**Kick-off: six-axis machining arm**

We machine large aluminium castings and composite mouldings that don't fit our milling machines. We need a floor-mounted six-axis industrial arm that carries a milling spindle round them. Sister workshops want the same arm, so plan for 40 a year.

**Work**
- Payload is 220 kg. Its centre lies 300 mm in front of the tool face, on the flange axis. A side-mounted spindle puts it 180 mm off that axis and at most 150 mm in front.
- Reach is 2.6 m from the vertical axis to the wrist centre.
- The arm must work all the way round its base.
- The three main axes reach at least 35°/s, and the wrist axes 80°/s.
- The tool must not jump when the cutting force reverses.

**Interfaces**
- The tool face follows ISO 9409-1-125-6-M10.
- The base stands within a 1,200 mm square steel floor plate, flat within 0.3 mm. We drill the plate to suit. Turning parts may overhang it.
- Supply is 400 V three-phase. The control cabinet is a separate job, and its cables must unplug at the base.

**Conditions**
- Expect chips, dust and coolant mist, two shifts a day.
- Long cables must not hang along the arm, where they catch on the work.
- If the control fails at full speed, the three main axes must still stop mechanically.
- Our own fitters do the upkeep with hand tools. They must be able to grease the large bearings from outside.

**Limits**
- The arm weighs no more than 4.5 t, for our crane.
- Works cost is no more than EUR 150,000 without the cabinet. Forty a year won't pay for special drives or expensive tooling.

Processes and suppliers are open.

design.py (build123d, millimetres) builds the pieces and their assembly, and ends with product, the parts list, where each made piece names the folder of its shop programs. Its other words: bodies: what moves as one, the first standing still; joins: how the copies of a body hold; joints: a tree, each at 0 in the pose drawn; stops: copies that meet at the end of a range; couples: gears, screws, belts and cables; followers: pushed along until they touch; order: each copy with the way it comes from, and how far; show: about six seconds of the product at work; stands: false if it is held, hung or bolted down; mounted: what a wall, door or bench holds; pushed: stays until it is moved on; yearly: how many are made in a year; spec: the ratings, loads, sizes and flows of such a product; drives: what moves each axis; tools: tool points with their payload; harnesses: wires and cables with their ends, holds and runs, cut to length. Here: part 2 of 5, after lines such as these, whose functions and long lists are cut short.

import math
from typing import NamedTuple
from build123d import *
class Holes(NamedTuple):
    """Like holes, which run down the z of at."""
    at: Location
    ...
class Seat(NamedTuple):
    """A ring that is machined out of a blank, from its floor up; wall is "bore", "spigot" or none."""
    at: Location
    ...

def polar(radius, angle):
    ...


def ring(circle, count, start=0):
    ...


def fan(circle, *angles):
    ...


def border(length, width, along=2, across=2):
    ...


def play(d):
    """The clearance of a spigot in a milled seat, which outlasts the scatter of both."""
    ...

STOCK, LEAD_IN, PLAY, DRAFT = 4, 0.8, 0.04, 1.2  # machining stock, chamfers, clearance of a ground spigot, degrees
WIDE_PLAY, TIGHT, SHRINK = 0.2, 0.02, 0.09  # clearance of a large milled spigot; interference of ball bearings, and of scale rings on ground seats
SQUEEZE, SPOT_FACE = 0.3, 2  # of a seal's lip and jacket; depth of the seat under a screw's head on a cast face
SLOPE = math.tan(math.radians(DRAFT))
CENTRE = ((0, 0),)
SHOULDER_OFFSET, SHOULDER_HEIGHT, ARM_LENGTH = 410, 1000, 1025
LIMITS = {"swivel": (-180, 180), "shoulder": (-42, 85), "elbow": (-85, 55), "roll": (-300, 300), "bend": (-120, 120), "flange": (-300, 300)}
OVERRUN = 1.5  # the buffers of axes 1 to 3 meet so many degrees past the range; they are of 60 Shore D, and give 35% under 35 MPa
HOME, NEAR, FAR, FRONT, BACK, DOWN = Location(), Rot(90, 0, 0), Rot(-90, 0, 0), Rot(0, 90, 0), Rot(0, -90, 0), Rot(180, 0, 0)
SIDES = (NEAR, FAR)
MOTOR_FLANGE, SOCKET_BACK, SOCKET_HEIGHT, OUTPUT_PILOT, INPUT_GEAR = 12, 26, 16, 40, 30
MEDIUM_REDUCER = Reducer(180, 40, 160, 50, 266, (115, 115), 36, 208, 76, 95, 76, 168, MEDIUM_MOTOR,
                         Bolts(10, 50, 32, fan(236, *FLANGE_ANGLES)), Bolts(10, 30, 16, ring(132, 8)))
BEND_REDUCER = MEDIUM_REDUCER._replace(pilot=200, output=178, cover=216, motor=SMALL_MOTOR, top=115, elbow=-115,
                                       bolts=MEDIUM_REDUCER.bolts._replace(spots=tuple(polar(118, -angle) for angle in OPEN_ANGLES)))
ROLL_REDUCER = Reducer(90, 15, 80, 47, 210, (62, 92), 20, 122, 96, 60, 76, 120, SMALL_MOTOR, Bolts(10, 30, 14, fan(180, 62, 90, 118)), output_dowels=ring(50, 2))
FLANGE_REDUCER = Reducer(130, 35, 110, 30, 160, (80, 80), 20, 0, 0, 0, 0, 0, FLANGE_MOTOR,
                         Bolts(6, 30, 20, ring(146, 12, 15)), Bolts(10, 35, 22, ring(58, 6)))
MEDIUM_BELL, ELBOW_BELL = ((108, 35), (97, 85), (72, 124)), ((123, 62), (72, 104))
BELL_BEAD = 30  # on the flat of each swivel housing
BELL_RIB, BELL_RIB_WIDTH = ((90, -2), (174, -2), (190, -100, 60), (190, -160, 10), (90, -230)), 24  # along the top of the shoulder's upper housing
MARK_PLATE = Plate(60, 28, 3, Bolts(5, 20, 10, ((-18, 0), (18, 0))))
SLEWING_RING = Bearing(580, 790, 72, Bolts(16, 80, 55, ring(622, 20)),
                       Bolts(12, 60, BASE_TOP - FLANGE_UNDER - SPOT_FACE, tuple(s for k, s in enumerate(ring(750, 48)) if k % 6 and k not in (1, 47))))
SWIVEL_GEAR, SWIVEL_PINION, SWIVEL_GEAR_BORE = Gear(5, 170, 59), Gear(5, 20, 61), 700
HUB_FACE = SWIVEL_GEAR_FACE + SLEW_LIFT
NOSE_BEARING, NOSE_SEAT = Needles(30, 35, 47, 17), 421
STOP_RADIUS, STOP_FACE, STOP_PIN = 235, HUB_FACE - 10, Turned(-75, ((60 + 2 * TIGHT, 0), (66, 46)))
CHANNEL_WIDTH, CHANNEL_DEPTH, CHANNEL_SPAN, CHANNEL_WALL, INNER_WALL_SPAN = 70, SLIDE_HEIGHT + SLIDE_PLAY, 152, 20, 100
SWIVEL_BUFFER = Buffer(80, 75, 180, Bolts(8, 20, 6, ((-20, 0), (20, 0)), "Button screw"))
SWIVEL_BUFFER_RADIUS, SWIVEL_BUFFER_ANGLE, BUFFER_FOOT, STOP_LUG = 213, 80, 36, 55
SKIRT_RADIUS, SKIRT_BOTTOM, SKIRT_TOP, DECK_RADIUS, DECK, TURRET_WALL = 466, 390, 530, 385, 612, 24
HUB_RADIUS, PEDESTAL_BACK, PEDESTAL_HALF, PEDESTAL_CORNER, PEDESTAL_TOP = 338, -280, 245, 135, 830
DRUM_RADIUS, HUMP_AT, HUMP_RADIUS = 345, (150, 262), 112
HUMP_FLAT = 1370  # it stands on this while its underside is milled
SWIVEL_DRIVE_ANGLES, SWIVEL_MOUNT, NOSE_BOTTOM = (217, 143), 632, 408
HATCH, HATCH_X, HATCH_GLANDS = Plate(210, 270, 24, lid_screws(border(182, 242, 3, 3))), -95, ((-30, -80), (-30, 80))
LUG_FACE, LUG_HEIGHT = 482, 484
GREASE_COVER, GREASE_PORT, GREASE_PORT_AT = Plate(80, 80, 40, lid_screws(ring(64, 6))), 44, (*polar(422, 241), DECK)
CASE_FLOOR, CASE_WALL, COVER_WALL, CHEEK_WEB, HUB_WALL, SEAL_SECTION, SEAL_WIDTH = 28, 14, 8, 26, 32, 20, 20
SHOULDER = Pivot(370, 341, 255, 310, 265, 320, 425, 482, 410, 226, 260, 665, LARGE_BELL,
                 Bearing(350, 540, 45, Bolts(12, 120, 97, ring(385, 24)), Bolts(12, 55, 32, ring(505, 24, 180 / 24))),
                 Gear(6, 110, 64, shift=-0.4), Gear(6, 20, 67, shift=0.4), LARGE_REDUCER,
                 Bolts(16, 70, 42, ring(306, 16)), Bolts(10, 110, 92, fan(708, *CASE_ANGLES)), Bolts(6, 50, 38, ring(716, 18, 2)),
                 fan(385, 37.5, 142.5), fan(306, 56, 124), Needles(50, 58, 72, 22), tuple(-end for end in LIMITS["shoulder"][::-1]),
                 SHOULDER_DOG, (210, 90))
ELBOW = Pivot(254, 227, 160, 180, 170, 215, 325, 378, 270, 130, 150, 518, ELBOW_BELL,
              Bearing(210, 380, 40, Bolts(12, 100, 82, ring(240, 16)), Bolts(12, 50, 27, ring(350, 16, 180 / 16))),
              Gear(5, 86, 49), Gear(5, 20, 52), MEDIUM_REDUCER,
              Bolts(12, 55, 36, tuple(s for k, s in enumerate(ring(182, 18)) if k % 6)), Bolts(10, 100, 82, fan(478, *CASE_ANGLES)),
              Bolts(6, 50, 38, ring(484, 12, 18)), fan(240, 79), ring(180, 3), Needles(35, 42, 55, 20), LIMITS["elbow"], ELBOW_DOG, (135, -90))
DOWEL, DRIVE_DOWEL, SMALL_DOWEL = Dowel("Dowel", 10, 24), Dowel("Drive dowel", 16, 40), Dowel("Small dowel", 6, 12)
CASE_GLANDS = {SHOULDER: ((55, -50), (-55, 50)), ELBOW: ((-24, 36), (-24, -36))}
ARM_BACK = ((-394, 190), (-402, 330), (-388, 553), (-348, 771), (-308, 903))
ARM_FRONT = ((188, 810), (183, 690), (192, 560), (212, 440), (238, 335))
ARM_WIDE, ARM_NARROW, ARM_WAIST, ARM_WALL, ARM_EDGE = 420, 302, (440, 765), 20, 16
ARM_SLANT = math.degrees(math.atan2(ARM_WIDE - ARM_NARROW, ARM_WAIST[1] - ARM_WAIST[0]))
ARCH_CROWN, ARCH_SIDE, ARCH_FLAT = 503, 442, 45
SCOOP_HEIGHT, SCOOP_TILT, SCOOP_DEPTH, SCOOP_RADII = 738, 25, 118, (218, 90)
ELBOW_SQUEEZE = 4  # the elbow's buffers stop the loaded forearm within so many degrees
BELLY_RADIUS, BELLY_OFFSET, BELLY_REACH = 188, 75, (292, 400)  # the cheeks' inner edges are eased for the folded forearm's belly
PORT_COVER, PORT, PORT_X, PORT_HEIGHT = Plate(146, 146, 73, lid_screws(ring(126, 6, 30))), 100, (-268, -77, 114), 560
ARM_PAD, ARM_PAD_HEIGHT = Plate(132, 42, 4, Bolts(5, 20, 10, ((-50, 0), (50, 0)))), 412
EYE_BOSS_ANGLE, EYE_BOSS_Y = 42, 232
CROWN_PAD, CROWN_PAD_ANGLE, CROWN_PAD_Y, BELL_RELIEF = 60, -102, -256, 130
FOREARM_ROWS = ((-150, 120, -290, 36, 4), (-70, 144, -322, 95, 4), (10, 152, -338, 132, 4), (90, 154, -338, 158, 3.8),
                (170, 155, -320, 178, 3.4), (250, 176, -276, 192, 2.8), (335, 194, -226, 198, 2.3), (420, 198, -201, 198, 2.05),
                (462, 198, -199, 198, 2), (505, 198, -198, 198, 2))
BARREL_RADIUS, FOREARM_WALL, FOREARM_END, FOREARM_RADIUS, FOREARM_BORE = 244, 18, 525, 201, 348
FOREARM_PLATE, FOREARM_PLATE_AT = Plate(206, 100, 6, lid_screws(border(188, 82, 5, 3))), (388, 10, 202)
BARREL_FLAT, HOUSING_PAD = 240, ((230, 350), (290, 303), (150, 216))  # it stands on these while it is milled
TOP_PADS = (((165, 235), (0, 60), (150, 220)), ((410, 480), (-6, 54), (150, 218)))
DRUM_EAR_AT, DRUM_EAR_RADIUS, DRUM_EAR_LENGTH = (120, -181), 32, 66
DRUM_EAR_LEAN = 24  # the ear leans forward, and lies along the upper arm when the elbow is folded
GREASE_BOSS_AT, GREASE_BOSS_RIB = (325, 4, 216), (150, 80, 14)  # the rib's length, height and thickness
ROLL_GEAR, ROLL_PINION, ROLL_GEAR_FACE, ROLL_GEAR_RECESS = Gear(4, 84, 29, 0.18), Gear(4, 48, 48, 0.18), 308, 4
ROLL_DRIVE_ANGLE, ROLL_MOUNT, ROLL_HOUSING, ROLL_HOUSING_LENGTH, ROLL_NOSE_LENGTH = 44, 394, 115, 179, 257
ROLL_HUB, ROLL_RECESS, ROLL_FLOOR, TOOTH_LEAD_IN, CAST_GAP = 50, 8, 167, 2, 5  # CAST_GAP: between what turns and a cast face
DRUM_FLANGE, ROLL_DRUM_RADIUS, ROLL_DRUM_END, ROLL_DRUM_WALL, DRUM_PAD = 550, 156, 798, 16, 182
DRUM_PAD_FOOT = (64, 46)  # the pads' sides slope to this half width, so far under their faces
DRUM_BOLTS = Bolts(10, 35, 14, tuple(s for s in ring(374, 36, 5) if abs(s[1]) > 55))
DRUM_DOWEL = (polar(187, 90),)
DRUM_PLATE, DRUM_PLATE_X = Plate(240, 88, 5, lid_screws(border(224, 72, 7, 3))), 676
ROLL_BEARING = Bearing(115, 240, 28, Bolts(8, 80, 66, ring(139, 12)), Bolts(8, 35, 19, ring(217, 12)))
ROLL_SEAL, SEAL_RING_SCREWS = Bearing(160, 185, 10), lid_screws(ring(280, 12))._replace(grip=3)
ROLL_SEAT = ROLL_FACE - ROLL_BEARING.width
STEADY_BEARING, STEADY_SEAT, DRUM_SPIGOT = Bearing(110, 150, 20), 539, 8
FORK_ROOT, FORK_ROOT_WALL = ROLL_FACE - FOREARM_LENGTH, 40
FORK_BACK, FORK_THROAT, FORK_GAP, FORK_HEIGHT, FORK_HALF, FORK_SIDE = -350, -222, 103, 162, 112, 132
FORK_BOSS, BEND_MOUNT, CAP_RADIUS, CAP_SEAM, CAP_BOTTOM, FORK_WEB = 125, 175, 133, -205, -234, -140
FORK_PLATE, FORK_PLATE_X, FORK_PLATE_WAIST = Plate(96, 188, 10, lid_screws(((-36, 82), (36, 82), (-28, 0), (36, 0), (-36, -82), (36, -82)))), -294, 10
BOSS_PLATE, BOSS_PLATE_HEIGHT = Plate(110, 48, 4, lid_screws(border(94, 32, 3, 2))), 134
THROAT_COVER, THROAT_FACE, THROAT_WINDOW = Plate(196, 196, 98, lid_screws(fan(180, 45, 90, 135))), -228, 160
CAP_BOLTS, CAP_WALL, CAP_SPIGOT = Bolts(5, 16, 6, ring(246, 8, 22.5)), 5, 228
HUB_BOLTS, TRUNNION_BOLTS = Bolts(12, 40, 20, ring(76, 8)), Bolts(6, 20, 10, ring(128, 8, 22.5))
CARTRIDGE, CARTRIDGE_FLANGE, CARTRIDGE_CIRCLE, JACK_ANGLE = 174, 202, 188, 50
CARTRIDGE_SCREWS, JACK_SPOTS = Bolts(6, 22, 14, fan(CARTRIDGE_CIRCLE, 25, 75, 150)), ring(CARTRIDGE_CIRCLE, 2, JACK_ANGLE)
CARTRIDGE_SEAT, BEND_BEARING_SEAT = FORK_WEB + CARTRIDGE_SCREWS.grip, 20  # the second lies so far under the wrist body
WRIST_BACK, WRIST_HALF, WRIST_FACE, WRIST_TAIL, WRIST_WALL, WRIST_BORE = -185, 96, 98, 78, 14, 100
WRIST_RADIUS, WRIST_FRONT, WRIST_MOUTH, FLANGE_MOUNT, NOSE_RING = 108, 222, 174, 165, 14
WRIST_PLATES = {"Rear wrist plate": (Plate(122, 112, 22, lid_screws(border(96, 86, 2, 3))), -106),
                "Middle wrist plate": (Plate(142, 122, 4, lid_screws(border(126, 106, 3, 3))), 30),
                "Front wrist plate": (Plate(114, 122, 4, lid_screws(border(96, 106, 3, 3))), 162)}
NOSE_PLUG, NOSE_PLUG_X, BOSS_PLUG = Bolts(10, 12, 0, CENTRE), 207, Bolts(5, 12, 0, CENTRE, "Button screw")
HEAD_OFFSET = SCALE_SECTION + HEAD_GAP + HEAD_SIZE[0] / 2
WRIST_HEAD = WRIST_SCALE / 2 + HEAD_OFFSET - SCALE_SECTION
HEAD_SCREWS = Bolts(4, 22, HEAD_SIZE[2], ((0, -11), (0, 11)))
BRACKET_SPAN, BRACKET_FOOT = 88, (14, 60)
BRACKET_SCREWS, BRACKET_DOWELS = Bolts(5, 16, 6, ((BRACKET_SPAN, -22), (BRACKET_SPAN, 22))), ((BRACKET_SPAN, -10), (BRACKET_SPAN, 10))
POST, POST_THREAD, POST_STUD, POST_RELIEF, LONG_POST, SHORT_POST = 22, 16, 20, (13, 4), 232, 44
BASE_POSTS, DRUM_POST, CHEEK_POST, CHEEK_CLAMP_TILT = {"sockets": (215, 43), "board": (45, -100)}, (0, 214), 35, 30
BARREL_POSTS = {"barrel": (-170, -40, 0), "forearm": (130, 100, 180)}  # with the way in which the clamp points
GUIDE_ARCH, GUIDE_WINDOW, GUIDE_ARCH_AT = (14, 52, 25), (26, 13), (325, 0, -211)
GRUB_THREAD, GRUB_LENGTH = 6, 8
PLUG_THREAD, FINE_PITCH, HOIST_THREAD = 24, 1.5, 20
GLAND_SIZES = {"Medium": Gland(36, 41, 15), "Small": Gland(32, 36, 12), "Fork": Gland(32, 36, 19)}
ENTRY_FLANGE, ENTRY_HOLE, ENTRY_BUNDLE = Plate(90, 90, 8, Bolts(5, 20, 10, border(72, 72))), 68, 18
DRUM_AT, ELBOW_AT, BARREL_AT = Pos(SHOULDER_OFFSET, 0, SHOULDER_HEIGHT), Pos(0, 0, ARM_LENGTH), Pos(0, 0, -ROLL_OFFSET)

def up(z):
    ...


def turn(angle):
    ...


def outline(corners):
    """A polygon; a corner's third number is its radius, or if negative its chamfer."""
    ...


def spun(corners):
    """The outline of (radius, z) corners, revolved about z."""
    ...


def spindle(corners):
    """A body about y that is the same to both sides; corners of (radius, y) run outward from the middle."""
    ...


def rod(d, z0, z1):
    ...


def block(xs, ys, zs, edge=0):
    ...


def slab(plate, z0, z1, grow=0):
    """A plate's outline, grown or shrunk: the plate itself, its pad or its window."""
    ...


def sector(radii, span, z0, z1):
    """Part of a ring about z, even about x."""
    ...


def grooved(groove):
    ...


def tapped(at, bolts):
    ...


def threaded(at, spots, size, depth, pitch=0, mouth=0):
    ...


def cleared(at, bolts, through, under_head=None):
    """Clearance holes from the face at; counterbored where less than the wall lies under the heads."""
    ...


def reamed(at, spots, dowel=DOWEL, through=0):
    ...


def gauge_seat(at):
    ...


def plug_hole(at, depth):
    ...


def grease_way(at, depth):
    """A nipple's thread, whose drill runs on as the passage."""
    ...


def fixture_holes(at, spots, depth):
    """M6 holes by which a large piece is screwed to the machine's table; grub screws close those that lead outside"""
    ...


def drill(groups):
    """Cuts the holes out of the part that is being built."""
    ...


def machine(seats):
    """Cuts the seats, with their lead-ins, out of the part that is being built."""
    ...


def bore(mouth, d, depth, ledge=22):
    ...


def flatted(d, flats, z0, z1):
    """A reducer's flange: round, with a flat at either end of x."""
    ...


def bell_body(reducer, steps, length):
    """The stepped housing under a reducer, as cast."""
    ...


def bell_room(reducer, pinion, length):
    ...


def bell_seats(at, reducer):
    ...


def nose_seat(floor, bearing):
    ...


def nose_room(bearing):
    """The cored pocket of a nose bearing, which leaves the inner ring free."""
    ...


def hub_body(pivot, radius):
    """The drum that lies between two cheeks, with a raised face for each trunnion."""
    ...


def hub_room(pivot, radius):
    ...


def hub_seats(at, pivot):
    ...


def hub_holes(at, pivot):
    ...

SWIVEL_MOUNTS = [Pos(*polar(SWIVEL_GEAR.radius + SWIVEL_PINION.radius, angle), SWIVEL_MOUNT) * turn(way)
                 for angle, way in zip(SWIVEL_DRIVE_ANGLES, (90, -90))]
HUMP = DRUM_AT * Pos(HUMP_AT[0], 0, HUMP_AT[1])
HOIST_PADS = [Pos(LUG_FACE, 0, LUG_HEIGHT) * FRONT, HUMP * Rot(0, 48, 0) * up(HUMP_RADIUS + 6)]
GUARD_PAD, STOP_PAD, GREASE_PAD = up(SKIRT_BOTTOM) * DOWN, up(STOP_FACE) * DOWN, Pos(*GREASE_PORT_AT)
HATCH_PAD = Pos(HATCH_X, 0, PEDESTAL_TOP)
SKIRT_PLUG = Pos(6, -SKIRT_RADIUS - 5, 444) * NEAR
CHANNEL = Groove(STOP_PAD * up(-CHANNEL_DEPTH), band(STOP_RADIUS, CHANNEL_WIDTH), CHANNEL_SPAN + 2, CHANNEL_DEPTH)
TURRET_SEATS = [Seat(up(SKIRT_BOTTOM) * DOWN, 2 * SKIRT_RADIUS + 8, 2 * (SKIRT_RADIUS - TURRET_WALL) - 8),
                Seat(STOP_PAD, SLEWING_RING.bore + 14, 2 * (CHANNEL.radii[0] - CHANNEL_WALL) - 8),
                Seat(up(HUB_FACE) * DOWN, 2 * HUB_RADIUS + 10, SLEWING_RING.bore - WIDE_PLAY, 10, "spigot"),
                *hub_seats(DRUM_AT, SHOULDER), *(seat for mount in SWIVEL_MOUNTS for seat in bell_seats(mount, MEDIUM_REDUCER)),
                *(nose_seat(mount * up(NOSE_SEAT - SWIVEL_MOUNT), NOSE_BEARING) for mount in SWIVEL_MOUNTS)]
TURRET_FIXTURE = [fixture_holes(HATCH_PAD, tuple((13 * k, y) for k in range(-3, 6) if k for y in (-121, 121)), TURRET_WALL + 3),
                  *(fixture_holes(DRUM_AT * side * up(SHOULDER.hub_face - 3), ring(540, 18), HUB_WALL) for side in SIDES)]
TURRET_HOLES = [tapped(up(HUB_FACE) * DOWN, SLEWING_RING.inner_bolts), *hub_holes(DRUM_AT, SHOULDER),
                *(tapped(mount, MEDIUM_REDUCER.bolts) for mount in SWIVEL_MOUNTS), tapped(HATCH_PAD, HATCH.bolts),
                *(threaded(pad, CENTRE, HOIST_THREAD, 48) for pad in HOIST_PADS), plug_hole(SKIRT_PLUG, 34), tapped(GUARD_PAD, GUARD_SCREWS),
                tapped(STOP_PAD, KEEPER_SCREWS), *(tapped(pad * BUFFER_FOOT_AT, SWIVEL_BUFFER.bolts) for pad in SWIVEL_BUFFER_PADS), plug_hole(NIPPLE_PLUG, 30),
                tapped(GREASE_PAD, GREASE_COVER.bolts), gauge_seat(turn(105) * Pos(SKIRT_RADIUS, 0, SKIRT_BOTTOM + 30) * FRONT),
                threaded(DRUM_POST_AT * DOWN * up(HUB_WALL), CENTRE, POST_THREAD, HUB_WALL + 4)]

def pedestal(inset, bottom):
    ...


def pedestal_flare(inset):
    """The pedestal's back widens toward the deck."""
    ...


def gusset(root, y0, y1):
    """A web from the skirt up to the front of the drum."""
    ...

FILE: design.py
def turret_body():
    nose = spun([(0, NOSE_BOTTOM), (33, NOSE_BOTTOM, 6), (35, NOSE_SEAT + 15), (0, NOSE_SEAT + 15)])
    with BuildPart() as body:
        add(turn(180) * spun([(0, SKIRT_BOTTOM - STOCK), (SKIRT_RADIUS, SKIRT_BOTTOM - STOCK), (SKIRT_RADIUS, SKIRT_TOP, 14), (DECK_RADIUS, DECK, 14),
                              (200, DECK + 8), (0, DECK + 8)]))
        add(pedestal(0, SKIRT_TOP - 30))
        add(pedestal_flare(0))
        add(DRUM_AT * hub_body(SHOULDER, DRUM_RADIUS))
        add(HUMP * spindle([(HUMP_RADIUS + 1, 0), (HUMP_RADIUS - 3, 90, 300), (HUMP_RADIUS - 34, PEDESTAL_HALF - 5, 12)]))
        split(bisect_by=Plane.XY.offset(HUMP_FLAT), keep=Keep.BOTTOM)
        add([gusset(395, y, y + 22) for y in (-PEDESTAL_HALF, PEDESTAL_HALF - 22)])
        add(gusset(LUG_FACE + 16, -11, 11))
        add(block((440, LUG_FACE), (-52, 52), (SKIRT_BOTTOM + 14, SKIRT_TOP - 6), 6))
        add(HOIST_PADS[1] * rod(76, -48, 0))
        add(GREASE_PAD * slab(GREASE_COVER, -84, 0, 1))
        add(SKIRT_PLUG * spun([(0, -10), (29, -10), (23, 0), (0, 0)]))
        for mount in SWIVEL_MOUNTS:
            add(mount * bell_body(MEDIUM_REDUCER, MEDIUM_BELL, SWIVEL_MOUNT - NOSE_SEAT - 8))
            add(mount * up(-SWIVEL_MOUNT) * nose)
            add(mount * Pos(8 - MEDIUM_REDUCER.flats[0], 0) * rod(BELL_BEAD, 3 - MEDIUM_BELL[0][1], STOCK))
    return body.part


def stop_shelf():
    """Roof and walls of the stop slide's channel in the turret's hub, as cast, and the lug behind each buffer."""
    (inner, outer), bottom, roof = CHANNEL.radii, STOP_FACE - STOCK, STOP_FACE + CHANNEL_DEPTH
    top, spigot = roof + TURRET_WALL, SLEWING_RING.bore / 2 - 6
    lug = block((SWIVEL_BUFFER_RADIUS - SWIVEL_BUFFER.width / 2 - 2, HUB_RADIUS), (-STOP_LUG / 2, STOP_LUG / 2), (bottom, top))
    with BuildPart() as shelf:
        add(sector((outer - STOCK, HUB_RADIUS), CHANNEL_SPAN, bottom, top))
        add(sector((inner + STOCK, outer), CHANNEL_SPAN, roof - STOCK, top))
        add(sector((inner - CHANNEL_WALL, inner + STOCK), INNER_WALL_SPAN, bottom, top))
        add([turn(side * SWIVEL_BUFFER_ANGLE) * Pos(0, side * (SWIVEL_BUFFER.length + STOP_LUG) / 2) * lug for side in (1, -1)])
        add(turn(180) * spun([(0, bottom), (spigot, bottom), (spigot, HUB_FACE), (HUB_RADIUS - 20, HUB_FACE), (HUB_RADIUS - 20, top), (0, top)]), mode=Mode.INTERSECT)
    return shelf.part


def turret_room():
    skirt, roof, hub, floor = SKIRT_RADIUS - TURRET_WALL, DECK - TURRET_WALL, SLEWING_RING.bore / 2, NOSE_SEAT + NOSE_BEARING.width + 1
    with BuildPart() as room:
        add([pedestal(TURRET_WALL, SKIRT_TOP + 36), pedestal_flare(TURRET_WALL)])
        add(spun([(0, SKIRT_TOP), (SKIRT_RADIUS, SKIRT_TOP), (DECK_RADIUS, DECK), (0, DECK)]), mode=Mode.SUBTRACT)
        add(spun([(0, SKIRT_BOTTOM - 20), (skirt, SKIRT_BOTTOM - 20), (skirt, SKIRT_TOP - 10), (DECK_RADIUS - 10, roof), (HUB_RADIUS, roof, -6),
                  (HUB_RADIUS, HUB_FACE - STOCK), (hub + STOCK, HUB_FACE - STOCK), (hub + STOCK, HUB_FACE - 10 - STOCK), (hub - 14, HUB_FACE - 10 - STOCK),
                  (hub - 14, HUB_FACE + 48), (hub + 16, HUB_FACE + 70), (hub + 16, roof, -6), (190, roof, -4), (190, DECK + 40), (0, DECK + 40)]))
        add([mount * rod(2 * MEDIUM_BELL[0][0] - 2, -100, 0) for mount in SWIVEL_MOUNTS], mode=Mode.SUBTRACT)
        add([mount * up(-SWIVEL_MOUNT) * rod(72, NOSE_BOTTOM + 8, floor) for mount in SWIVEL_MOUNTS], mode=Mode.SUBTRACT)
        add(DRUM_AT * hub_room(SHOULDER, DRUM_RADIUS - TURRET_WALL - 3))
        add(HUMP * spindle([(HUMP_RADIUS - 28, 80), (HUMP_RADIUS - 55, 205, -8)]))
        add(HATCH_PAD * slab(HATCH, -40, 20, -28))
        for mount in SWIVEL_MOUNTS:
            add(mount * bell_room(MEDIUM_REDUCER, SWIVEL_PINION, SWIVEL_MOUNT - floor))
            add(mount * up(NOSE_SEAT - SWIVEL_MOUNT) * nose_room(NOSE_BEARING))
        add(GREASE_PAD * rod(GREASE_PORT, -90, 10))
        add(stop_shelf(), mode=Mode.SUBTRACT)
    return room.part


def make_turret():
    with BuildPart() as turret:
        add(turret_body())
        add(turret_room(), mode=Mode.SUBTRACT)
        machine(TURRET_SEATS)
        add(grooved(CHANNEL), mode=Mode.SUBTRACT)
        drill(TURRET_FIXTURE + TURRET_HOLES)
    return turret.part


# ---------------------------------------------------------------- upper arm

ARM_PIVOTS = ((SHOULDER, HOME, 90), (ELBOW, ELBOW_AT, -90))  # with the way in which the cables leave the near chamber


def bracket_pad(pivot, at, way):
    return at * NEAR * turn(way + 50) * Pos(pivot.bearing.bore / 2 + HEAD_OFFSET, 0, pivot.seat + pivot.bearing.width + 1)


def post_pad(pivot, at, way):
    return at * NEAR * turn(way) * Pos(pivot.bearing.outer / 2 + 18, -CHEEK_POST, pivot.seat + pivot.bearing.width + 1)


def rim(at, radius, y, angle):
    """A frame on a round about y, so many degrees below the front."""
    return at * Rot(0, angle, 0) * Pos(radius, y, 0) * FRONT


PORT_Y = ARM_WIDE - (PORT_HEIGHT - ARM_WAIST[0]) * math.tan(math.radians(ARM_SLANT))
PORT_PADS = [Pos(x, side * PORT_Y, PORT_HEIGHT) * Rot(side * (ARM_SLANT - 90), 0, 0) * up(6) for side in (-1, 1) for x in PORT_X]
ARM_PAD_AT = Pos(0, -ARM_WIDE - 1, ARM_PAD_HEIGHT) * NEAR
ARM_MARK = Pos(197, 192, 817) * Rot(0, 12, 0) * FRONT
FOLDED = ELBOW_AT * Rot(0, LIMITS["elbow"][1] + OVERRUN + ELBOW_SQUEEZE, 0)
ARM_PLUGS = [*(rim(HOME, SHOULDER.radius + 4, y, 0) for y in (-350, 350)), *(rim(ELBOW_AT, ELBOW.radius + 4, y, 0) for y in (-258, 258))]
EYE_PADS = [rim(ELBOW_AT, ELBOW.radius + 22, side * EYE_BOSS_Y, -EYE_BOSS_ANGLE) for side in (-1, 1)]
BEARING_SEATS = {pivot: [bore(at * side * up(pivot.seat + pivot.seat_depth), pivot.bearing.outer + PLAY, pivot.seat_depth,
                              (pivot.bearing.outer - pivot.collar) / 2 - SEAL_SECTION + 8)
                         for side in SIDES] for pivot, at, _ in ARM_PIVOTS}  # H7, and the two of a pivot are finished in line
# From the rim to each bearing's groove: through a rib on the near side, and through a stop lug on the far side
ARM_GREASE_WAYS = [grease_way(at * side * turn(angle) * Pos(pivot.radius + 5, 0, pivot.seat + pivot.bearing.width / 2 - 3) * FRONT,
                              pivot.radius + 5 - pivot.bearing.outer / 2 + 0.2)
                   for pivot, at, _ in ARM_PIVOTS for side, angle in zip(SIDES, pivot.grease_angles)]
ARM_SEATS = [seat for pivot, at, _ in ARM_PIVOTS for side in SIDES for seat in (
    Seat(at * side * up(pivot.face), 2 * pivot.radius + 8, 2 * pivot.chamber - 8),
    BEARING_SEATS[pivot][SIDES.index(side)],
    bore(at * side * up(pivot.seat), pivot.collar + 2 * SEAL_SECTION, pivot.seat - pivot.gap + 1))]
ARM_SEATS += [Seat(bracket_pad(*pivot) * Pos(*spot), 30, 0) for pivot in ARM_PIVOTS for spot in (*BRACKET_SCREWS.spots, (BRACKET_SPAN, 0))]
RELIEF_SEAT = Seat(ELBOW_AT * FAR * Pos(0, ELBOW.centres + 50, ELBOW.face), BELL_RELIEF, 0, 30, "bore")
ARM_FIXTURE = [fixture_holes(at * side * up(pivot.gap + CHEEK_WEB), fan(2 * pivot.chamber - 20, 20, 160), CHEEK_WEB + 3)
               for pivot, at, _ in ARM_PIVOTS for side in SIDES]
ARM_HOLES = [*(holes for pivot, at, way in ARM_PIVOTS for holes in (
    *(tapped(at * side * up(pivot.seat), pivot.bearing.outer_bolts) for side in SIDES),
    tapped(at * NEAR * up(pivot.face), pivot.cover_bolts), tapped(at * FAR * up(pivot.face), pivot.case_bolts),
    reamed(at * FAR * up(pivot.face), pivot.case_dowels, DRIVE_DOWEL),
    gauge_seat(at * NEAR * turn(150) * Pos((pivot.radius + pivot.chamber) / 2, 0, pivot.face)), reamed(bracket_pad(pivot, at, way), BRACKET_DOWELS, SMALL_DOWEL),
    tapped(bracket_pad(pivot, at, way), BRACKET_SCREWS), threaded(post_pad(pivot, at, way), CENTRE, POST_THREAD, POST_STUD + 4))),
    *(tapped(pad, PORT_COVER.bolts) for pad in PORT_PADS), tapped(ARM_PAD_AT, ARM_PAD.bolts), tapped(ARM_MARK, MARK_PLATE.bolts),
    *(plug_hole(at, 36) for at in ARM_PLUGS), *(threaded(pad, CENTRE, HOIST_THREAD, 30) for pad in EYE_PADS), *ARM_GREASE_WAYS]


def arm_profile(inset, y):
    """The arm from the side: a round at each pivot, a full back and a hollow front."""
    low, high = SHOULDER.radius + 2 - inset, ELBOW.radius - inset
    with BuildSketch(Plane.XZ.offset(-y)) as profile:
        with BuildLine():
            below = CenterArc((0, 0), low, 32, -202)
            above = CenterArc((0, ARM_LENGTH), high, 160, -190)
            Spline(below @ 1, *((x + inset, z) for x, z in ARM_BACK), above @ 0, tangents=(below % 1, above % 0))
            Spline(above @ 1, *((x - inset, z) for x, z in ARM_FRONT), below @ 0, tangents=(above % 1, below % 0))
        make_face()
    return profile.sketch


def arm_hull(inset):
    """The side profile, drafted from the middle plane and cut to the arm's waisted width."""
    wide, narrow, far = ARM_WIDE - inset, ARM_NARROW - inset, SHOULDER.face
    with BuildPart() as hull:
        loft([arm_profile(inset - SLOPE * far, 0), arm_profile(inset, far)], ruled=True)
        with BuildSketch(Plane.YZ):
            add(outline([(wide, -500), (wide, ARM_WAIST[0], 200), (narrow, ARM_WAIST[1], 200), (narrow, 1400), (500, 1400), (500, -500)]))
        extrude(amount=600, both=True, mode=Mode.SUBTRACT)
        cheek = [face for face in hull.faces() if face.normal_at().Y > 0.8]
        edges = [e for face in cheek for e in face.edges() if sum(e in other.edges() for other in cheek) == 1]
        if inset:
            chamfer(edges, 6)
        else:
            fillet(edges, ARM_EDGE)
        mirror(about=Plane.XZ)
    return hull.part


def arm_gaps(grow):
    """What the arm leaves free: the arch over the drum, the scoop, and the room of the forearm's barrel and belly."""
    half, belly, start, end = ELBOW.gap + grow, BELLY_RADIUS + grow, BELLY_REACH[0] - grow, BELLY_REACH[1] + grow
    with BuildPart() as scoop:
        with BuildSketch(Plane.YZ) as section:
            with Locations((0, SCOOP_RADII[0] - SCOOP_DEPTH + 400)):
                SlotCenterToCenter(800, 2 * (SCOOP_RADII[0] + grow), rotation=90)
            Rectangle(2 * half, 1600, mode=Mode.INTERSECT)
            fillet(section.vertices().filter_by(lambda v: v.Y < 0 and abs(v.X) > half - 1), SCOOP_RADII[1] + grow)
        extrude(amount=700, both=True)
    return [spindle([(ARCH_CROWN + grow, ARCH_FLAT), (ARCH_SIDE + grow, SHOULDER.gap + grow, -10 - grow / 2)]),
            up(SCOOP_HEIGHT) * Rot(0, SCOOP_TILT, 0) * scoop.part,
            ELBOW_AT * spindle([(BARREL_RADIUS + 20 + grow, half - 1, -6 - grow / 2)]),
            FOLDED * up(BELLY_OFFSET) * FRONT * spun([(0, start), (belly, start, -18 - grow / 2), (belly, end), (0, end)])]


def arm_outside():
    with BuildPart() as body:
        add(arm_hull(0))
        for pivot, at, _ in ARM_PIVOTS:
            top = pivot.face + STOCK
            add([at * side * spun([(0, top - 60), (pivot.radius + 60 * SLOPE, top - 60), (pivot.radius, top), (0, top)]) for side in SIDES])
        add([pad * spun([(0, -12), (PORT_COVER.corner + 6, -12), (PORT_COVER.corner, 0), (0, 0)]) for pad in PORT_PADS])
        add([pad * spun([(0, -36), (44, -36), (28, 0, 4), (0, 0)]) for pad in EYE_PADS])
        add([ARM_PAD_AT * slab(ARM_PAD, -12, 0, 1), ARM_MARK * slab(MARK_PLATE, -16, 0, 3)])
        add(rim(ELBOW_AT, ELBOW.radius + 10, CROWN_PAD_Y, CROWN_PAD_ANGLE) * square(CROWN_PAD, -20, 0))
    return body.part


def arm_body():
    with BuildPart() as body:
        add(arm_outside())
        for gap in arm_gaps(0):
            add(gap, mode=Mode.SUBTRACT)
    return body.part


def cheek_room(pivot):
    seal, race, web = pivot.collar / 2 + SEAL_SECTION - STOCK, pivot.bearing.outer / 2, pivot.gap + CHEEK_WEB
    return spun([(0, pivot.gap - 10), (seal, pivot.gap - 10), (seal, pivot.seat + STOCK), (race - STOCK, pivot.seat + STOCK),
                 (race - STOCK, pivot.seat + pivot.seat_depth), (race + 17, pivot.seat + pivot.seat_depth, -3), (race + 17, web, -3),
                 (pivot.chamber, web, -3), (pivot.chamber, pivot.face + 20), (0, pivot.face + 20)])


def wedge(buffer, angle, reach, z0, z1):
    """What lies between two buffers whose middles stand at angle to either side of x."""
    flank = [Vector(x, -buffer.length / 2).rotate(Axis.Z, angle) for x in reach]
    with BuildPart() as body:
        with BuildSketch(Plane.XY.offset(z0)):
            add(outline([*((corner.X, -corner.Y) for corner in flank), *((corner.X, corner.Y) for corner in flank[::-1])]))
        extrude(amount=z1 - z0)
    return body.part


def stop_lugs(pivot):
    dog, (low, high) = pivot.dog, pivot.sweep
    lug = wedge(dog.buffer, 90 - (high - low) / 2 - OVERRUN - dog.angle, (dog.radii[1], pivot.chamber + 5), pivot.gap + CHEEK_WEB - 2, pivot.face - 2)
    with BuildPart() as lugs:
        add([turn(angle) * lug for angle in (90, -90)])
        add(rod(pivot.bearing.outer + 6, 0, pivot.face), mode=Mode.SUBTRACT)
    return lugs.part


def grease_rib(pivot):
    heights = pivot.gap + CHEEK_WEB - 2, pivot.seat + pivot.seat_depth + 4
    return turn(pivot.grease_angles[0]) * block((pivot.bearing.outer / 2 + 3, pivot.chamber + 5), (-12, 12), heights)


def arm_room():
    with BuildPart() as room:
        add(arm_hull(ARM_WALL))
        for gap in arm_gaps(ARM_WALL):
            add(gap, mode=Mode.SUBTRACT)
        add(RELIEF_SEAT.at * spun([(0, -ARM_WALL), (BELL_RELIEF / 2 + 8, -ARM_WALL), (BELL_RELIEF / 2 + 40, 20), (0, 20)]), mode=Mode.SUBTRACT)
        for (pivot, at, way), side in zip(ARM_PIVOTS, (ARM_WIDE, ARM_NARROW)):
            add(at * FAR * rod(2 * (pivot.chamber + ARM_WALL + 4), -500, 500), mode=Mode.SUBTRACT)
            add([at * cheek * cheek_room(pivot) for cheek in SIDES])
            add(at * NEAR * turn(way) * block((pivot.chamber - 18, pivot.chamber + 50), (-60, 60), (pivot.gap + CHEEK_WEB + 6, side - ARM_WALL - 1), 8))
            add([bracket_pad(pivot, at, way) * Pos(BRACKET_SPAN, 0) * block(*((-size / 2, size / 2) for size in BRACKET_FOOT), (-80, STOCK)),
                 post_pad(pivot, at, way) * rod(POST + 8, -80, 0), at * FAR * stop_lugs(pivot), at * NEAR * grease_rib(pivot)], mode=Mode.SUBTRACT)
        add([pad * rod(PORT, -45, 10) for pad in PORT_PADS])
    return room.part


def make_upper_arm():
    with BuildPart() as arm:
        add(arm_body())
        add(arm_room(), mode=Mode.SUBTRACT)
        machine([*ARM_SEATS, RELIEF_SEAT])
        drill(ARM_FIXTURE + ARM_HOLES)
    return arm.part


# ---------------------------------------------------------------- gear cases and covers of shoulder and elbow

def case_mounts(pivot):
    """The lower and the upper reducer's face."""
    return [Pos(0, side * pivot.centres, pivot.mount) * turn(0 if pivot is SHOULDER and side < 0 else 180) for side in (1, -1)]


def case_noses(pivot):
    """The floors of the two bearings that carry the pinions' noses."""
    return [mount * up(pivot.face + CASE_FLOOR + 2 - pivot.nose_bearing.width - pivot.mount) for mount in case_mounts(pivot)]


def case_seats(pivot):
    joint = up(pivot.face) * DOWN
    return [Seat(joint, 2 * pivot.radius + 8, 2 * pivot.chamber - 8),
            *(Seat(joint * Pos(0, side * pivot.centres), 2 * pivot.bell[-1][0] + 8, 0) for side in (1, -1)),
            *(seat for mount in case_mounts(pivot) for seat in bell_seats(mount, pivot.reducer)),
            *(nose_seat(floor, pivot.nose_bearing) for floor in case_noses(pivot))]


def case_ports(pivot):
    return fixture_holes(up(pivot.lid), fan(2 * pivot.chamber - 70, 12, 36, 144, 168), CASE_WALL + 3)


def case_plug(pivot):
    return Pos(pivot.radius - 1, 0, pivot.lid - 54) * FRONT


def case_holes(pivot):
    return [cleared(up(pivot.lid), pivot.case_bolts, pivot.lid - pivot.face), reamed(up(pivot.face) * DOWN, pivot.case_dowels, DRIVE_DOWEL),
            *(tapped(mount, pivot.reducer.bolts) for mount in case_mounts(pivot)),
            plug_hole(case_plug(pivot), 32), *(tapped(Pos(*spot, pivot.lid), ENTRY_FLANGE.bolts) for spot in CASE_GLANDS[pivot] if pivot is SHOULDER),
            *[threaded(up(pivot.lid), CASE_GLANDS[pivot], GLAND_SIZES["Medium"].thread, CASE_WALL + 4, FINE_PITCH),
              threaded(up(pivot.lid - CASE_WALL + POST_STUD), CENTRE, POST_THREAD, POST_STUD + 4)] * (pivot is ELBOW)]


def case_body(pivot):
    bottom = pivot.face - STOCK
    with BuildPart() as body:
        add(spun([(0, bottom), (pivot.radius, bottom), (pivot.radius - SLOPE * (pivot.lid - bottom), pivot.lid, 4), (0, pivot.lid)]))
        add([mount * bell_body(pivot.reducer, pivot.bell, pivot.mount - bottom) for mount in case_mounts(pivot)])
        if pivot is ELBOW:
            add(up(pivot.lid - CASE_WALL) * spun([(0, 0), (POST, 0), (POST_THREAD, POST_STUD), (0, POST_STUD)]))
        else:
            with BuildSketch(Plane(case_mounts(pivot)[1] * turn(-90) * NEAR)):
                add(outline(BELL_RIB))
            extrude(amount=BELL_RIB_WIDTH / 2, both=True)
    return body.part


def case_room(pivot):
    roof = pivot.lid - CASE_WALL
    with BuildPart() as room:
        add(spun([(0, pivot.face - 20), (pivot.chamber, pivot.face - 20), (pivot.chamber, roof, -3), (0, roof)]))
        add([mount * bell_room(pivot.reducer, pivot.pinion, pivot.mount - pivot.face - CASE_FLOOR) for mount in case_mounts(pivot)])
        add([floor * nose_room(pivot.nose_bearing) for floor in case_noses(pivot)])
        if pivot is SHOULDER:
            add([Pos(*spot) * rod(ENTRY_HOLE, roof - 5, pivot.lid + 10) for spot in CASE_GLANDS[pivot]])
    return room.part


def gear_case(pivot):
    with BuildPart() as case:
        add(case_body(pivot))
        add(case_room(pivot), mode=Mode.SUBTRACT)
        machine(case_seats(pivot))
        drill([case_ports(pivot), *case_holes(pivot)])
    return case.part


def make_shoulder_gear_case():
    return gear_case(SHOULDER)


def make_elbow_gear_case():
    return gear_case(ELBOW)


def cover_body(pivot):
    bottom, roof = pivot.face - STOCK, pivot.cover - COVER_WALL
    with BuildPart() as body:
        add(spun([(0, roof), (pivot.radius - COVER_WALL - 2, roof, -3), (pivot.radius - COVER_WALL - 1, bottom), (pivot.radius, bottom),
                  (pivot.radius - 1.5, pivot.cover, 9), (0, pivot.cover)]))
        add([Pos(*spot) * rod(16, bottom, roof + 1) for spot in pivot.cover_bolts.spots])
    return body.part

def cover_seats(pivot):
    return [Seat(up(pivot.face) * DOWN, 2 * pivot.radius + 8, 2 * pivot.chamber)]


def cover_holes(pivot):
    return [cleared(up(pivot.cover), pivot.cover_bolts, pivot.cover - pivot.face)]


def cover(pivot):
    with BuildPart() as dish:
        add(cover_body(pivot))
        machine(cover_seats(pivot))
        drill(cover_holes(pivot))
    return dish.part


def make_shoulder_cover():
    return cover(SHOULDER)


def make_elbow_cover():
    return cover(ELBOW)


# ---------------------------------------------------------------- forearm

ROLL_CENTRES, ROLL_TEETH = ROLL_GEAR.radius + ROLL_PINION.radius, ROLL_RECESS - ROLL_REDUCER.reach - ROLL_PINION.width
ROLL_MOUNT_AT = FRONT * turn(90 + ROLL_DRIVE_ANGLE) * Pos(ROLL_CENTRES, 0, ROLL_MOUNT)
FOREARM_PADS = [side * Pos(*FOREARM_PLATE_AT) * Pos(0, drop) for side, drop in zip(SIDES, (0, 10))]  # the second, under the roll housing
FOREARM_GLAND = Pos(255, 186, 10) * FAR
ROLL_NOSE_PLUG = ROLL_MOUNT_AT * up(-ROLL_NOSE_LENGTH) * DOWN
ROLL_GREASE_PLUG = Pos(*GREASE_BOSS_AT) * NEAR  # it opens onto the pinion's teeth
ARCH_AT = Pos(*GUIDE_ARCH_AT) * Rot(0, -30, 0)
BARREL_POSTS_AT = {name: BARREL_AT * FAR * Pos(x, y, ELBOW.hub_face - HUB_WALL) * DOWN * turn(angle) for name, (x, y, angle) in BARREL_POSTS.items()}
BARREL_PORT = BARREL_AT * Rot(0, -40, 0) * BACK * up(BARREL_RADIUS + 1)  # a hand reaches the wrist's plugs and the clamps through it
ROLL_NOSE_AT = ROLL_MOUNT_AT * up(-ROLL_FLOOR - NOSE_BEARING.width)
FOREARM_SEATS = [*hub_seats(BARREL_AT, ELBOW), Seat(FRONT * up(FOREARM_END), 2 * FOREARM_RADIUS + 8, FOREARM_BORE - 20),
                 bore(FRONT * up(FOREARM_END), FOREARM_BORE, 40),
                 *(Seat(ROLL_MOUNT_AT * Pos(*spot), 34, 0) for spot in ROLL_REDUCER.bolts.spots),
                 bore(ROLL_MOUNT_AT * up(-STOCK), ROLL_REDUCER.pilot, 15), nose_seat(ROLL_NOSE_AT, NOSE_BEARING)]
FOREARM_PORTS = fixture_holes(BARREL_AT * BACK * Pos(20, 0, BARREL_FLAT), border(30, 150, 2, 4), 22)
FOREARM_FIXTURE = [FOREARM_PORTS, *(fixture_holes(BARREL_AT * side * up(ELBOW.hub_face - 3), fan(370, 90, 110, 130, 150), HUB_WALL) for side in SIDES)]
FOREARM_HOLES = [*hub_holes(BARREL_AT, ELBOW), tapped(FRONT * up(FOREARM_END), DRUM_BOLTS), reamed(FRONT * up(FOREARM_END), DRUM_DOWEL),
                 threaded(ROLL_MOUNT_AT, ROLL_REDUCER.bolts.spots, ROLL_REDUCER.bolts.size, 22), *(tapped(pad, FOREARM_PLATE.bolts) for pad in FOREARM_PADS),
                 threaded(FOREARM_GLAND, CENTRE, GLAND_SIZES["Small"].thread, 14, FINE_PITCH)._replace(depth=60), plug_hole(ROLL_NOSE_PLUG, 24),
                 plug_hole(ROLL_GREASE_PLUG, 24)._replace(depth=80),
                 *(threaded(at * DOWN * up(HUB_WALL - 3), CENTRE, POST_THREAD, HUB_WALL + 1) for at in BARREL_POSTS_AT.values()), tapped(BARREL_PORT, PORT_COVER.bolts)]


def forearm_section(x, half, bottom, top, fullness):
    """A rounded section whose halves lean in from the middle plane by the draft."""
    middle, high, edges = (top + bottom) / 2, (top - bottom) / 2, []
    for side in (1, -1):
        points = []
        for k in range(13):
            c, s = polar(1, 15 * k)
            reach = (abs(c) ** fullness + abs(s) ** fullness) ** (-1 / fullness)
            points.append(Vector(x, side * half * s * reach, middle + (high - 1.5 * SLOPE * half * s * reach) * c * reach))
        ways = [Vector(0, way * side, -1.5 * SLOPE) * half * math.radians(15) for way in (1, -1)]
        edges.append(Edge.make_spline(points, ways, parameters=list(range(13)), scale=False))
    return Wire(edges)


def forearm_body():
    end, nose = -ROLL_HOUSING_LENGTH, -ROLL_NOSE_LENGTH
    with BuildPart() as rib:
        with BuildSketch(Plane.XZ):
            add(outline([(0, end + 5), (ROLL_HOUSING - 4, end + 5), (30, nose + 14), (0, nose + 14)]))
        extrude(amount=7, both=True)
    long, high, thick = GREASE_BOSS_RIB
    with BuildPart() as boss:
        add(spun([(0, 0), (24, 0, 4), (26, -20), (31, -24), (32, -66), (37, -70), (38, -100), (0, -100)]))
        with BuildSketch(Plane.YZ):
            add(outline([(0, -14), (20, -14), (high, -100, 8), (high, -long), (0, -long)]))
        extrude(amount=thick / 2, both=True)
    with BuildPart() as body:
        add(Solid.make_loft([forearm_section(*row) for row in FOREARM_ROWS]))
        relief = spun([(0, ELBOW.hub_face + 2), (ELBOW.radius + 49, ELBOW.hub_face + 2, 20), (ELBOW.radius + 141, 230), (0, 230)])
        add([BARREL_AT * side * relief for side in SIDES], mode=Mode.SUBTRACT)
        add(BARREL_AT * hub_body(ELBOW, BARREL_RADIUS))
        split(bisect_by=Plane.YZ.offset(-BARREL_FLAT))
        add(FRONT * turn(20) * spun([(0, FOREARM_END - 52), (FOREARM_RADIUS - 12, FOREARM_END - 52), (FOREARM_RADIUS, FOREARM_END - 36),
                                     (FOREARM_RADIUS, FOREARM_END + STOCK), (0, FOREARM_END + STOCK)]))
        add([pad * slab(FOREARM_PLATE, -45, 0, 2) for pad in FOREARM_PADS])
        add([*(block(*pad, 4) for pad in TOP_PADS), block(*HOUSING_PAD)])
        add([FOREARM_GLAND * rod(48, -30, 0), BARREL_PORT * slab(PORT_COVER, -24, 0, 1)])
        add(ROLL_MOUNT_AT * spun([(0, -STOCK), (ROLL_HOUSING, -STOCK, -2), (ROLL_HOUSING, end, 7), (40, end, -4), (38, end - 30), (34, end - 34),
                                  (33, nose, 9), (0, nose)]))
        add(ROLL_MOUNT_AT * block((-130, 0), (1 - ROLL_HOUSING, ROLL_HOUSING - 1), (ROLL_TEETH - CAST_GAP - 14, -STOCK - 3), 3))
        add(ROLL_MOUNT_AT * block((-110, 0), (-ROLL_HUB, ROLL_HUB), (end + 1, ROLL_TEETH), 3))
        add([ROLL_MOUNT_AT * Pos(*spot) * rod(28, -8, STOCK) for spot in ROLL_REDUCER.bolts.spots])
        add([ROLL_MOUNT_AT * turn(angle - ROLL_DRIVE_ANGLE) * rib.part for angle in (0, 90)])
        add(ROLL_GREASE_PLUG * boss.part)
    return body.part


def guide_arch():
    """An arch in the forearm's belly, which keeps the roll encoder's lead off the gear."""
    (length, width, height), (span, clear) = GUIDE_ARCH, GUIDE_WINDOW
    with BuildPart() as arch:
        add(block((-length / 2, length / 2), (-width / 2, width / 2), (-8, height)))
        add(block((-length, length), (-span / 2, span / 2), (-9, clear)), mode=Mode.SUBTRACT)
    return arch.part


def forearm_room():
    chamber, hub, mouth = ROLL_PINION.tip / 2 + CAST_GAP + 1, ROLL_HUB / 2 + CAST_GAP, FOREARM_BORE / 2
    rows = [(x, min(half - FOREARM_WALL, ELBOW.hub_face - (FOREARM_WALL if x > BARREL_RADIUS else HUB_WALL + 2)),
             bottom + FOREARM_WALL + 3, min(top - FOREARM_WALL - 3, 166), n) for x, half, bottom, top, n in FOREARM_ROWS[1:-2]]
    with BuildPart() as room:
        add(Solid.make_loft([forearm_section(*row) for row in rows], ruled=True))
        add(BARREL_AT * hub_room(ELBOW, BARREL_RADIUS - FOREARM_WALL - 2))
        add(FRONT * turn(20) * spun([(0, 200), (105, 200), (125, 272), (mouth + 2, ROLL_GEAR_FACE - 4), (mouth + 2, FOREARM_END - 38),
                                     (mouth - STOCK, FOREARM_END - 38), (mouth - STOCK, FOREARM_END + 20), (0, FOREARM_END + 20)]))
        add([block(*((low + 14, high - 14) for low, high in pad[:2]), (120, pad[2][1] - FOREARM_WALL), 4) for pad in TOP_PADS])
        add(BARREL_PORT * rod(PORT, -40, 10))
        add([pad * slab(FOREARM_PLATE, -60, 10, -19) for pad in FOREARM_PADS])
        add(ROLL_MOUNT_AT * spun([(0, 20), (ROLL_REDUCER.pilot / 2 - STOCK, 20), (ROLL_REDUCER.pilot / 2 - STOCK, -18), (chamber, -18, -2),
                                  (chamber, 1 - ROLL_FLOOR, -5), (20, 1 - ROLL_FLOOR), (19, 20 - ROLL_NOSE_LENGTH), (0, 20 - ROLL_NOSE_LENGTH)]))
        add(ROLL_MOUNT_AT * block((-170, 0), (1 - chamber, chamber - 1), (ROLL_TEETH - CAST_GAP, -19)))
        add(ROLL_MOUNT_AT * block((-170, 0), (-hub, hub), (1 - ROLL_FLOOR, -19)))
        add(ARCH_AT * guide_arch(), mode=Mode.SUBTRACT)
    return room.part


def make_forearm():
    with BuildPart() as forearm:
        add(forearm_body())
        add(forearm_room(), mode=Mode.SUBTRACT)
        machine(FOREARM_SEATS)
        drill(FOREARM_FIXTURE + FOREARM_HOLES)
    return forearm.part


# ---------------------------------------------------------------- roll drum

DRUM_PADS = [Pos(DRUM_PLATE_X, 0, 0) * side * up(DRUM_PAD) for side in (HOME, DOWN)]
DRUM_BACK = FRONT * up(FOREARM_END - DRUM_SPIGOT) * DOWN
ROLL_HEAD = DRUM_BACK * turn(90) * Pos(WRIST_HEAD, 0)
DRUM_EAR = Pos(DRUM_FLANGE, *DRUM_EAR_AT) * Rot(0, DRUM_EAR_LEAN, 0) * FRONT
ROLL_DRUM_SEATS = [Seat(DRUM_BACK, 220, STEADY_BEARING.outer - 20), Seat(DRUM_BACK, FOREARM_BORE + 12, 286),
                   Seat(DRUM_BACK * up(-DRUM_SPIGOT), 2 * FOREARM_RADIUS + 8, FOREARM_BORE - WIDE_PLAY / 2, DRUM_SPIGOT, "spigot"),
                   bore(DRUM_BACK, STEADY_BEARING.outer - TIGHT, STEADY_SEAT - FOREARM_END + DRUM_SPIGOT),
                   Seat(FRONT * up(ROLL_DRUM_END), 2 * ROLL_DRUM_RADIUS + 8, ROLL_BEARING.outer - 20),
                   bore(FRONT * up(ROLL_DRUM_END), ROLL_BEARING.outer + play(ROLL_BEARING.outer), ROLL_DRUM_END - ROLL_SEAT, 32)]
DRUM_FIXTURE_SPOTS = ring(264, 4, 45)
ROLL_DRUM_FIXTURE = [Holes(FRONT * up(ROLL_DRUM_END + STOCK), DRUM_FIXTURE_SPOTS, 15, STOCK + GRUB_THREAD),
                     fixture_holes(FRONT * up(ROLL_DRUM_END - GRUB_THREAD), DRUM_FIXTURE_SPOTS, ROLL_DRUM_END - ROLL_SEAT + 25),
                     fixture_holes(DRUM_BACK * up(-3), DRUM_FIXTURE_SPOTS, 32)]
DRUM_GREASE_WAY = grease_way(Rot(-15, 0, 0) * Pos(ROLL_SEAT + ROLL_BEARING.width / 2, ROLL_DRUM_RADIUS, 0) * FAR,
                             ROLL_DRUM_RADIUS - ROLL_BEARING.outer / 2 + 1)
ROLL_DRUM_HOLES = [cleared(FRONT * up(DRUM_FLANGE), DRUM_BOLTS, DRUM_FLANGE - FOREARM_END), tapped(FRONT * up(ROLL_DRUM_END), SEAL_RING_SCREWS),
                   gauge_seat(Pos(ROLL_SEAT, ROLL_DRUM_RADIUS, 0) * FAR), DRUM_GREASE_WAY,
                   reamed(DRUM_BACK * up(-DRUM_SPIGOT), tuple((x, -y) for x, y in DRUM_DOWEL)),
                   tapped(FRONT * up(ROLL_SEAT), ROLL_BEARING.outer_bolts), tapped(ROLL_HEAD, HEAD_SCREWS),
                   *(tapped(pad, DRUM_PLATE.bolts) for pad in DRUM_PADS)]


def roll_drum_body():
    back, spigot = FOREARM_END - DRUM_SPIGOT - STOCK, FOREARM_BORE / 2 + STOCK
    top, (foot, deep) = DRUM_PLATE.width / 2 + 2, DRUM_PAD_FOOT
    with BuildPart() as ear:
        add(DRUM_EAR * spun([(0, -DRUM_EAR_LENGTH), (DRUM_EAR_RADIUS, -DRUM_EAR_LENGTH), (DRUM_EAR_RADIUS, DRUM_EAR_LENGTH, 8), (0, DRUM_EAR_LENGTH)]))
        split(bisect_by=Plane.YZ.offset(FOREARM_END + 2))
        add(FRONT * rod(2 * FOREARM_RADIUS - 4, FOREARM_END, ROLL_DRUM_END), mode=Mode.SUBTRACT)  # the way of the flange's screws
    with BuildPart() as body:
        add(FRONT * spun([(0, back), (104, back), (111, back + 7), (141, back + 7), (148, back), (spigot, back), (spigot, FOREARM_END - STOCK),
                          (FOREARM_RADIUS, FOREARM_END - STOCK), (FOREARM_RADIUS, DRUM_FLANGE, 3), (ROLL_DRUM_RADIUS - 4, DRUM_FLANGE, 14),
                          (ROLL_DRUM_RADIUS - 4, 622), (ROLL_DRUM_RADIUS, 626), (ROLL_DRUM_RADIUS, ROLL_DRUM_END + STOCK), (0, ROLL_DRUM_END + STOCK)]))
        with BuildSketch(Plane.YZ.offset(DRUM_FLANGE - 10)):
            with Locations(*(turn(angle) * Pos(0, DRUM_PAD) for angle in (0, 180))):
                add(outline([(-foot, -deep), (foot, -deep), (top, 0, 2), (-top, 0, 2)]))
        extrude(amount=ROLL_DRUM_END - DRUM_FLANGE + 9)
        add(ear.part)
    return body.part


def roll_drum_room():
    inside, steady, race = ROLL_DRUM_RADIUS - ROLL_DRUM_WALL - 1, STEADY_BEARING.outer / 2 - STOCK, ROLL_BEARING.outer / 2 - STOCK
    with BuildPart() as room:
        add(FRONT * spun([(0, FOREARM_END - 30), (steady, FOREARM_END - 30), (steady, STEADY_SEAT + 8), (inside, STEADY_SEAT + 8, 4),
                          (inside, ROLL_SEAT - 26, 4), (93, ROLL_SEAT - 26), (93, ROLL_SEAT + STOCK), (race, ROLL_SEAT + STOCK),
                          (race, ROLL_DRUM_END + 20), (0, ROLL_DRUM_END + 20)]))
        add([pad * block((-98, 60), (-24, 24), (-70, 20), 10) for pad in DRUM_PADS])
    return room.part


def make_roll_drum():
    with BuildPart() as drum:
        add(roll_drum_body())
        add(roll_drum_room(), mode=Mode.SUBTRACT)
        machine(ROLL_DRUM_SEATS)
        drill(ROLL_DRUM_FIXTURE + ROLL_DRUM_HOLES)
    return drum.part


# ---------------------------------------------------------------- fork

FORK_PADS = [Pos(FORK_PLATE_X, 0, 0) * side * up(FORK_SIDE) for side in SIDES]
BOSS_PAD, THROAT_PAD = up(BOSS_PLATE_HEIGHT) * NEAR * up(FORK_SIDE), FRONT * up(THROAT_FACE)
BEND_MOUNT_AT, FORK_JOINT = up(BEND_MOUNT) * turn(-90), FRONT * up(FORK_ROOT) * DOWN
CARTRIDGE_PAD = up(CARTRIDGE_SEAT) * DOWN
FORK_GLAND = FRONT * up(FORK_ROOT + FORK_ROOT_WALL)
FORK_PLUG, BOSS_PLUG_AT = (turn(angle) * Pos(CAP_RADIUS, 0, z) * FRONT for angle, z in ((8, -148), (-8, -165)))
FORK_NECK = Seat(FORK_JOINT * up(-17), ROLL_SEAL.bore + 14, ROLL_SEAL.bore, 17, "spigot")
FORK_SEATS = [Seat(FORK_JOINT, ROLL_SEAL.bore + 14, 90), FORK_NECK,
              bore(FORK_JOINT, ROLL_BEARING.bore + play(ROLL_BEARING.bore), 16), *bell_seats(BEND_MOUNT_AT, BEND_REDUCER),
              Seat(up(CAP_SEAM) * DOWN, 2 * CAP_RADIUS + 8, 210), bore(up(CAP_SEAM) * DOWN, CAP_SPIGOT, 6),
              Seat(CARTRIDGE_PAD, CARTRIDGE_FLANGE + 4, CARTRIDGE - 14), bore(CARTRIDGE_PAD, CARTRIDGE + play(CARTRIDGE), 1 - FORK_GAP - CARTRIDGE_SEAT)]
FORK_FIXTURE = [*(fixture_holes(side * Pos(-140, 0, FORK_HEIGHT), border(16, 150), FORK_HEIGHT - FORK_GAP + 3) for side in (HOME, DOWN)),
                *(fixture_holes(at, border(48, 212, 4, 2), 30) for at in (FRONT * up(FORK_BACK) * DOWN, FRONT * up(FORK_THROAT)))]
FORK_HOLES = [cleared(FORK_GLAND, ROLL_BEARING.inner_bolts, FORK_ROOT_WALL, FORK_ROOT_WALL - SPOT_FACE),
              tapped(BEND_MOUNT_AT, BEND_REDUCER.bolts), tapped(up(CAP_SEAM) * DOWN, CAP_BOLTS),
              tapped(CARTRIDGE_PAD, CARTRIDGE_SCREWS), *(tapped(pad, FORK_PLATE.bolts) for pad in FORK_PADS), tapped(BOSS_PAD, BOSS_PLATE.bolts),
              tapped(THROAT_PAD, THROAT_COVER.bolts), plug_hole(FORK_PLUG, 26), tapped(BOSS_PLUG_AT, BOSS_PLUG),
              threaded(FORK_GLAND * up(-9) * DOWN, CENTRE, GLAND_SIZES["Fork"].thread, 13, FINE_PITCH), gauge_seat(Pos(FORK_THROAT, 85, FORK_HEIGHT))]


def fork_body():
    with BuildPart() as body:
        with BuildSketch(Plane.XZ):
            add(outline([(0, FORK_GAP + 1), (0, FORK_HEIGHT), (FORK_BACK + 2, FORK_HEIGHT, 95), (FORK_BACK + 2, -FORK_HEIGHT, 95), (0, -FORK_HEIGHT),
                         (0, -FORK_GAP - 1), (FORK_THROAT, -FORK_GAP - 1, 70), (FORK_THROAT, FORK_GAP + 1, 70)]))
        extrude(amount=FORK_SIDE + 10, both=True)
        with BuildSketch():
            add(outline([(FORK_BACK, -FORK_SIDE + 1), (10, -FORK_HALF), (10, FORK_HALF), (FORK_BACK, FORK_SIDE - 1)]))
        extrude(amount=FORK_HEIGHT + 10, both=True, mode=Mode.INTERSECT)
        fillet([e for e in body.edges() if abs(e.center().Y) > 100 and e.center().X < -1], 14)
        add(FRONT * spun([(0, FORK_ROOT - STOCK), (ROLL_SEAL.bore / 2 + STOCK, FORK_ROOT - STOCK), (ROLL_SEAL.bore / 2 + STOCK, FORK_BACK),
                          (128, FORK_BACK, 3), (128, FORK_BACK + 40), (0, FORK_BACK + 40)]))
        add([pad * slab(FORK_PLATE, -30, 0, 1) for pad in FORK_PADS])
        add(spun([(0, FORK_GAP), (FORK_BOSS, FORK_GAP, 10), (FORK_BOSS, BEND_MOUNT - 10), (0, BEND_MOUNT - 10)]))
        add(BEND_MOUNT_AT * flatted(BEND_REDUCER.flange, BEND_REDUCER.flats, -16, STOCK))
        add(spun([(0, -FORK_GAP), (CAP_RADIUS, -FORK_GAP, 6), (CAP_RADIUS, CAP_SEAM - STOCK), (0, CAP_SEAM - STOCK)]))
        add(BOSS_PAD * slab(BOSS_PLATE, -30, 0, 1))
        add(THROAT_PAD * slab(THROAT_COVER, 0, 80, 2), mode=Mode.SUBTRACT)
        add(FRONT * rod(ROLL_BEARING.bore - 2 * STOCK, FORK_ROOT - 20, FORK_ROOT + FORK_ROOT_WALL - 9), mode=Mode.SUBTRACT)
    return body.part


def fork_room():
    back, front, pilot = FORK_ROOT + FORK_ROOT_WALL, THROAT_FACE - 14, BEND_REDUCER.pilot / 2 - STOCK
    seat, web = CARTRIDGE / 2 - STOCK, CARTRIDGE_SEAT - STOCK
    with BuildPart() as room:
        with BuildSketch(Plane.XZ):
            add(outline([(back, 148, 80), (back, -150, 80), (-95, -150), (-95, -116), (front, -116, 40), (front, 118, 40), (-135, 118, 8), (-135, 148, 8)]))
        extrude(amount=58, both=True)
        add(block((back, front), (-FORK_HALF - 4, FORK_HALF + 4), (-84, 84), 4))
        add([pad * slab(FORK_PLATE, -30, 10, -26) for pad in FORK_PADS])
        add(THROAT_PAD * rod(THROAT_WINDOW, -20, 10))
        add(up(BEND_MOUNT) * spun([(0, 20), (pilot, 20), (pilot, -40), (pilot + 3, -42), (pilot + 3, -80), (0, -80)]))
        add(spun([(0, -FORK_GAP + 5), (seat, -FORK_GAP + 5), (seat, web), (111, web, 6), (111, CAP_SEAM - 20), (0, CAP_SEAM - 20)]))
        add(block((-122, -96), (-35, 35), (-175, -120), 8))
    return room.part


def make_fork():
    with BuildPart() as fork:
        add(fork_body())
        add(fork_room(), mode=Mode.SUBTRACT)
        machine(FORK_SEATS)
        drill(FORK_FIXTURE + FORK_HOLES)
    return fork.part


# ---------------------------------------------------------------- wrist body

WRIST_TOP, WRIST_BOTTOM, WRIST_NOSE = up(WRIST_FACE), DOWN * up(WRIST_FACE), FRONT * up(WRIST_FRONT)
NOSE_PLUG_AT = Pos(NOSE_PLUG_X, 0, WRIST_RADIUS - 4)
WRIST_PADS = {name: [Pos(x, 0, 0) * side * up(WRIST_HALF) for side in SIDES] for name, (_, x) in WRIST_PLATES.items()}
WRIST_SEATS = [Seat(WRIST_TOP, 166, 20), bore(WRIST_TOP, OUTPUT_PILOT, HUB_BOLTS.grip + SPOT_FACE + 1), Seat(WRIST_BOTTOM, 166, 80),
               bore(WRIST_BOTTOM, WRIST_BORE, HUB_BOLTS.grip + 1), Seat(WRIST_NOSE, 2 * WRIST_RADIUS + 24, WRIST_MOUTH - 20),
               bore(WRIST_NOSE, WRIST_MOUTH, WRIST_FRONT - FLANGE_MOUNT, 30), bore(FRONT * up(FLANGE_MOUNT), FLANGE_REDUCER.pilot, FLANGE_REDUCER.pilot_depth + 1)]
WRIST_PORTS = [fixture_holes(FRONT * up(WRIST_BACK) * DOWN, border(50, 80), WRIST_WALL + 3),
               *(fixture_holes(side * Pos(x, 0, z), ring(90, 2, 90), HUB_BOLTS.grip) for side in (HOME, DOWN) for x, z in ((-125, WRIST_TAIL), (78, WRIST_FACE - 4)))]
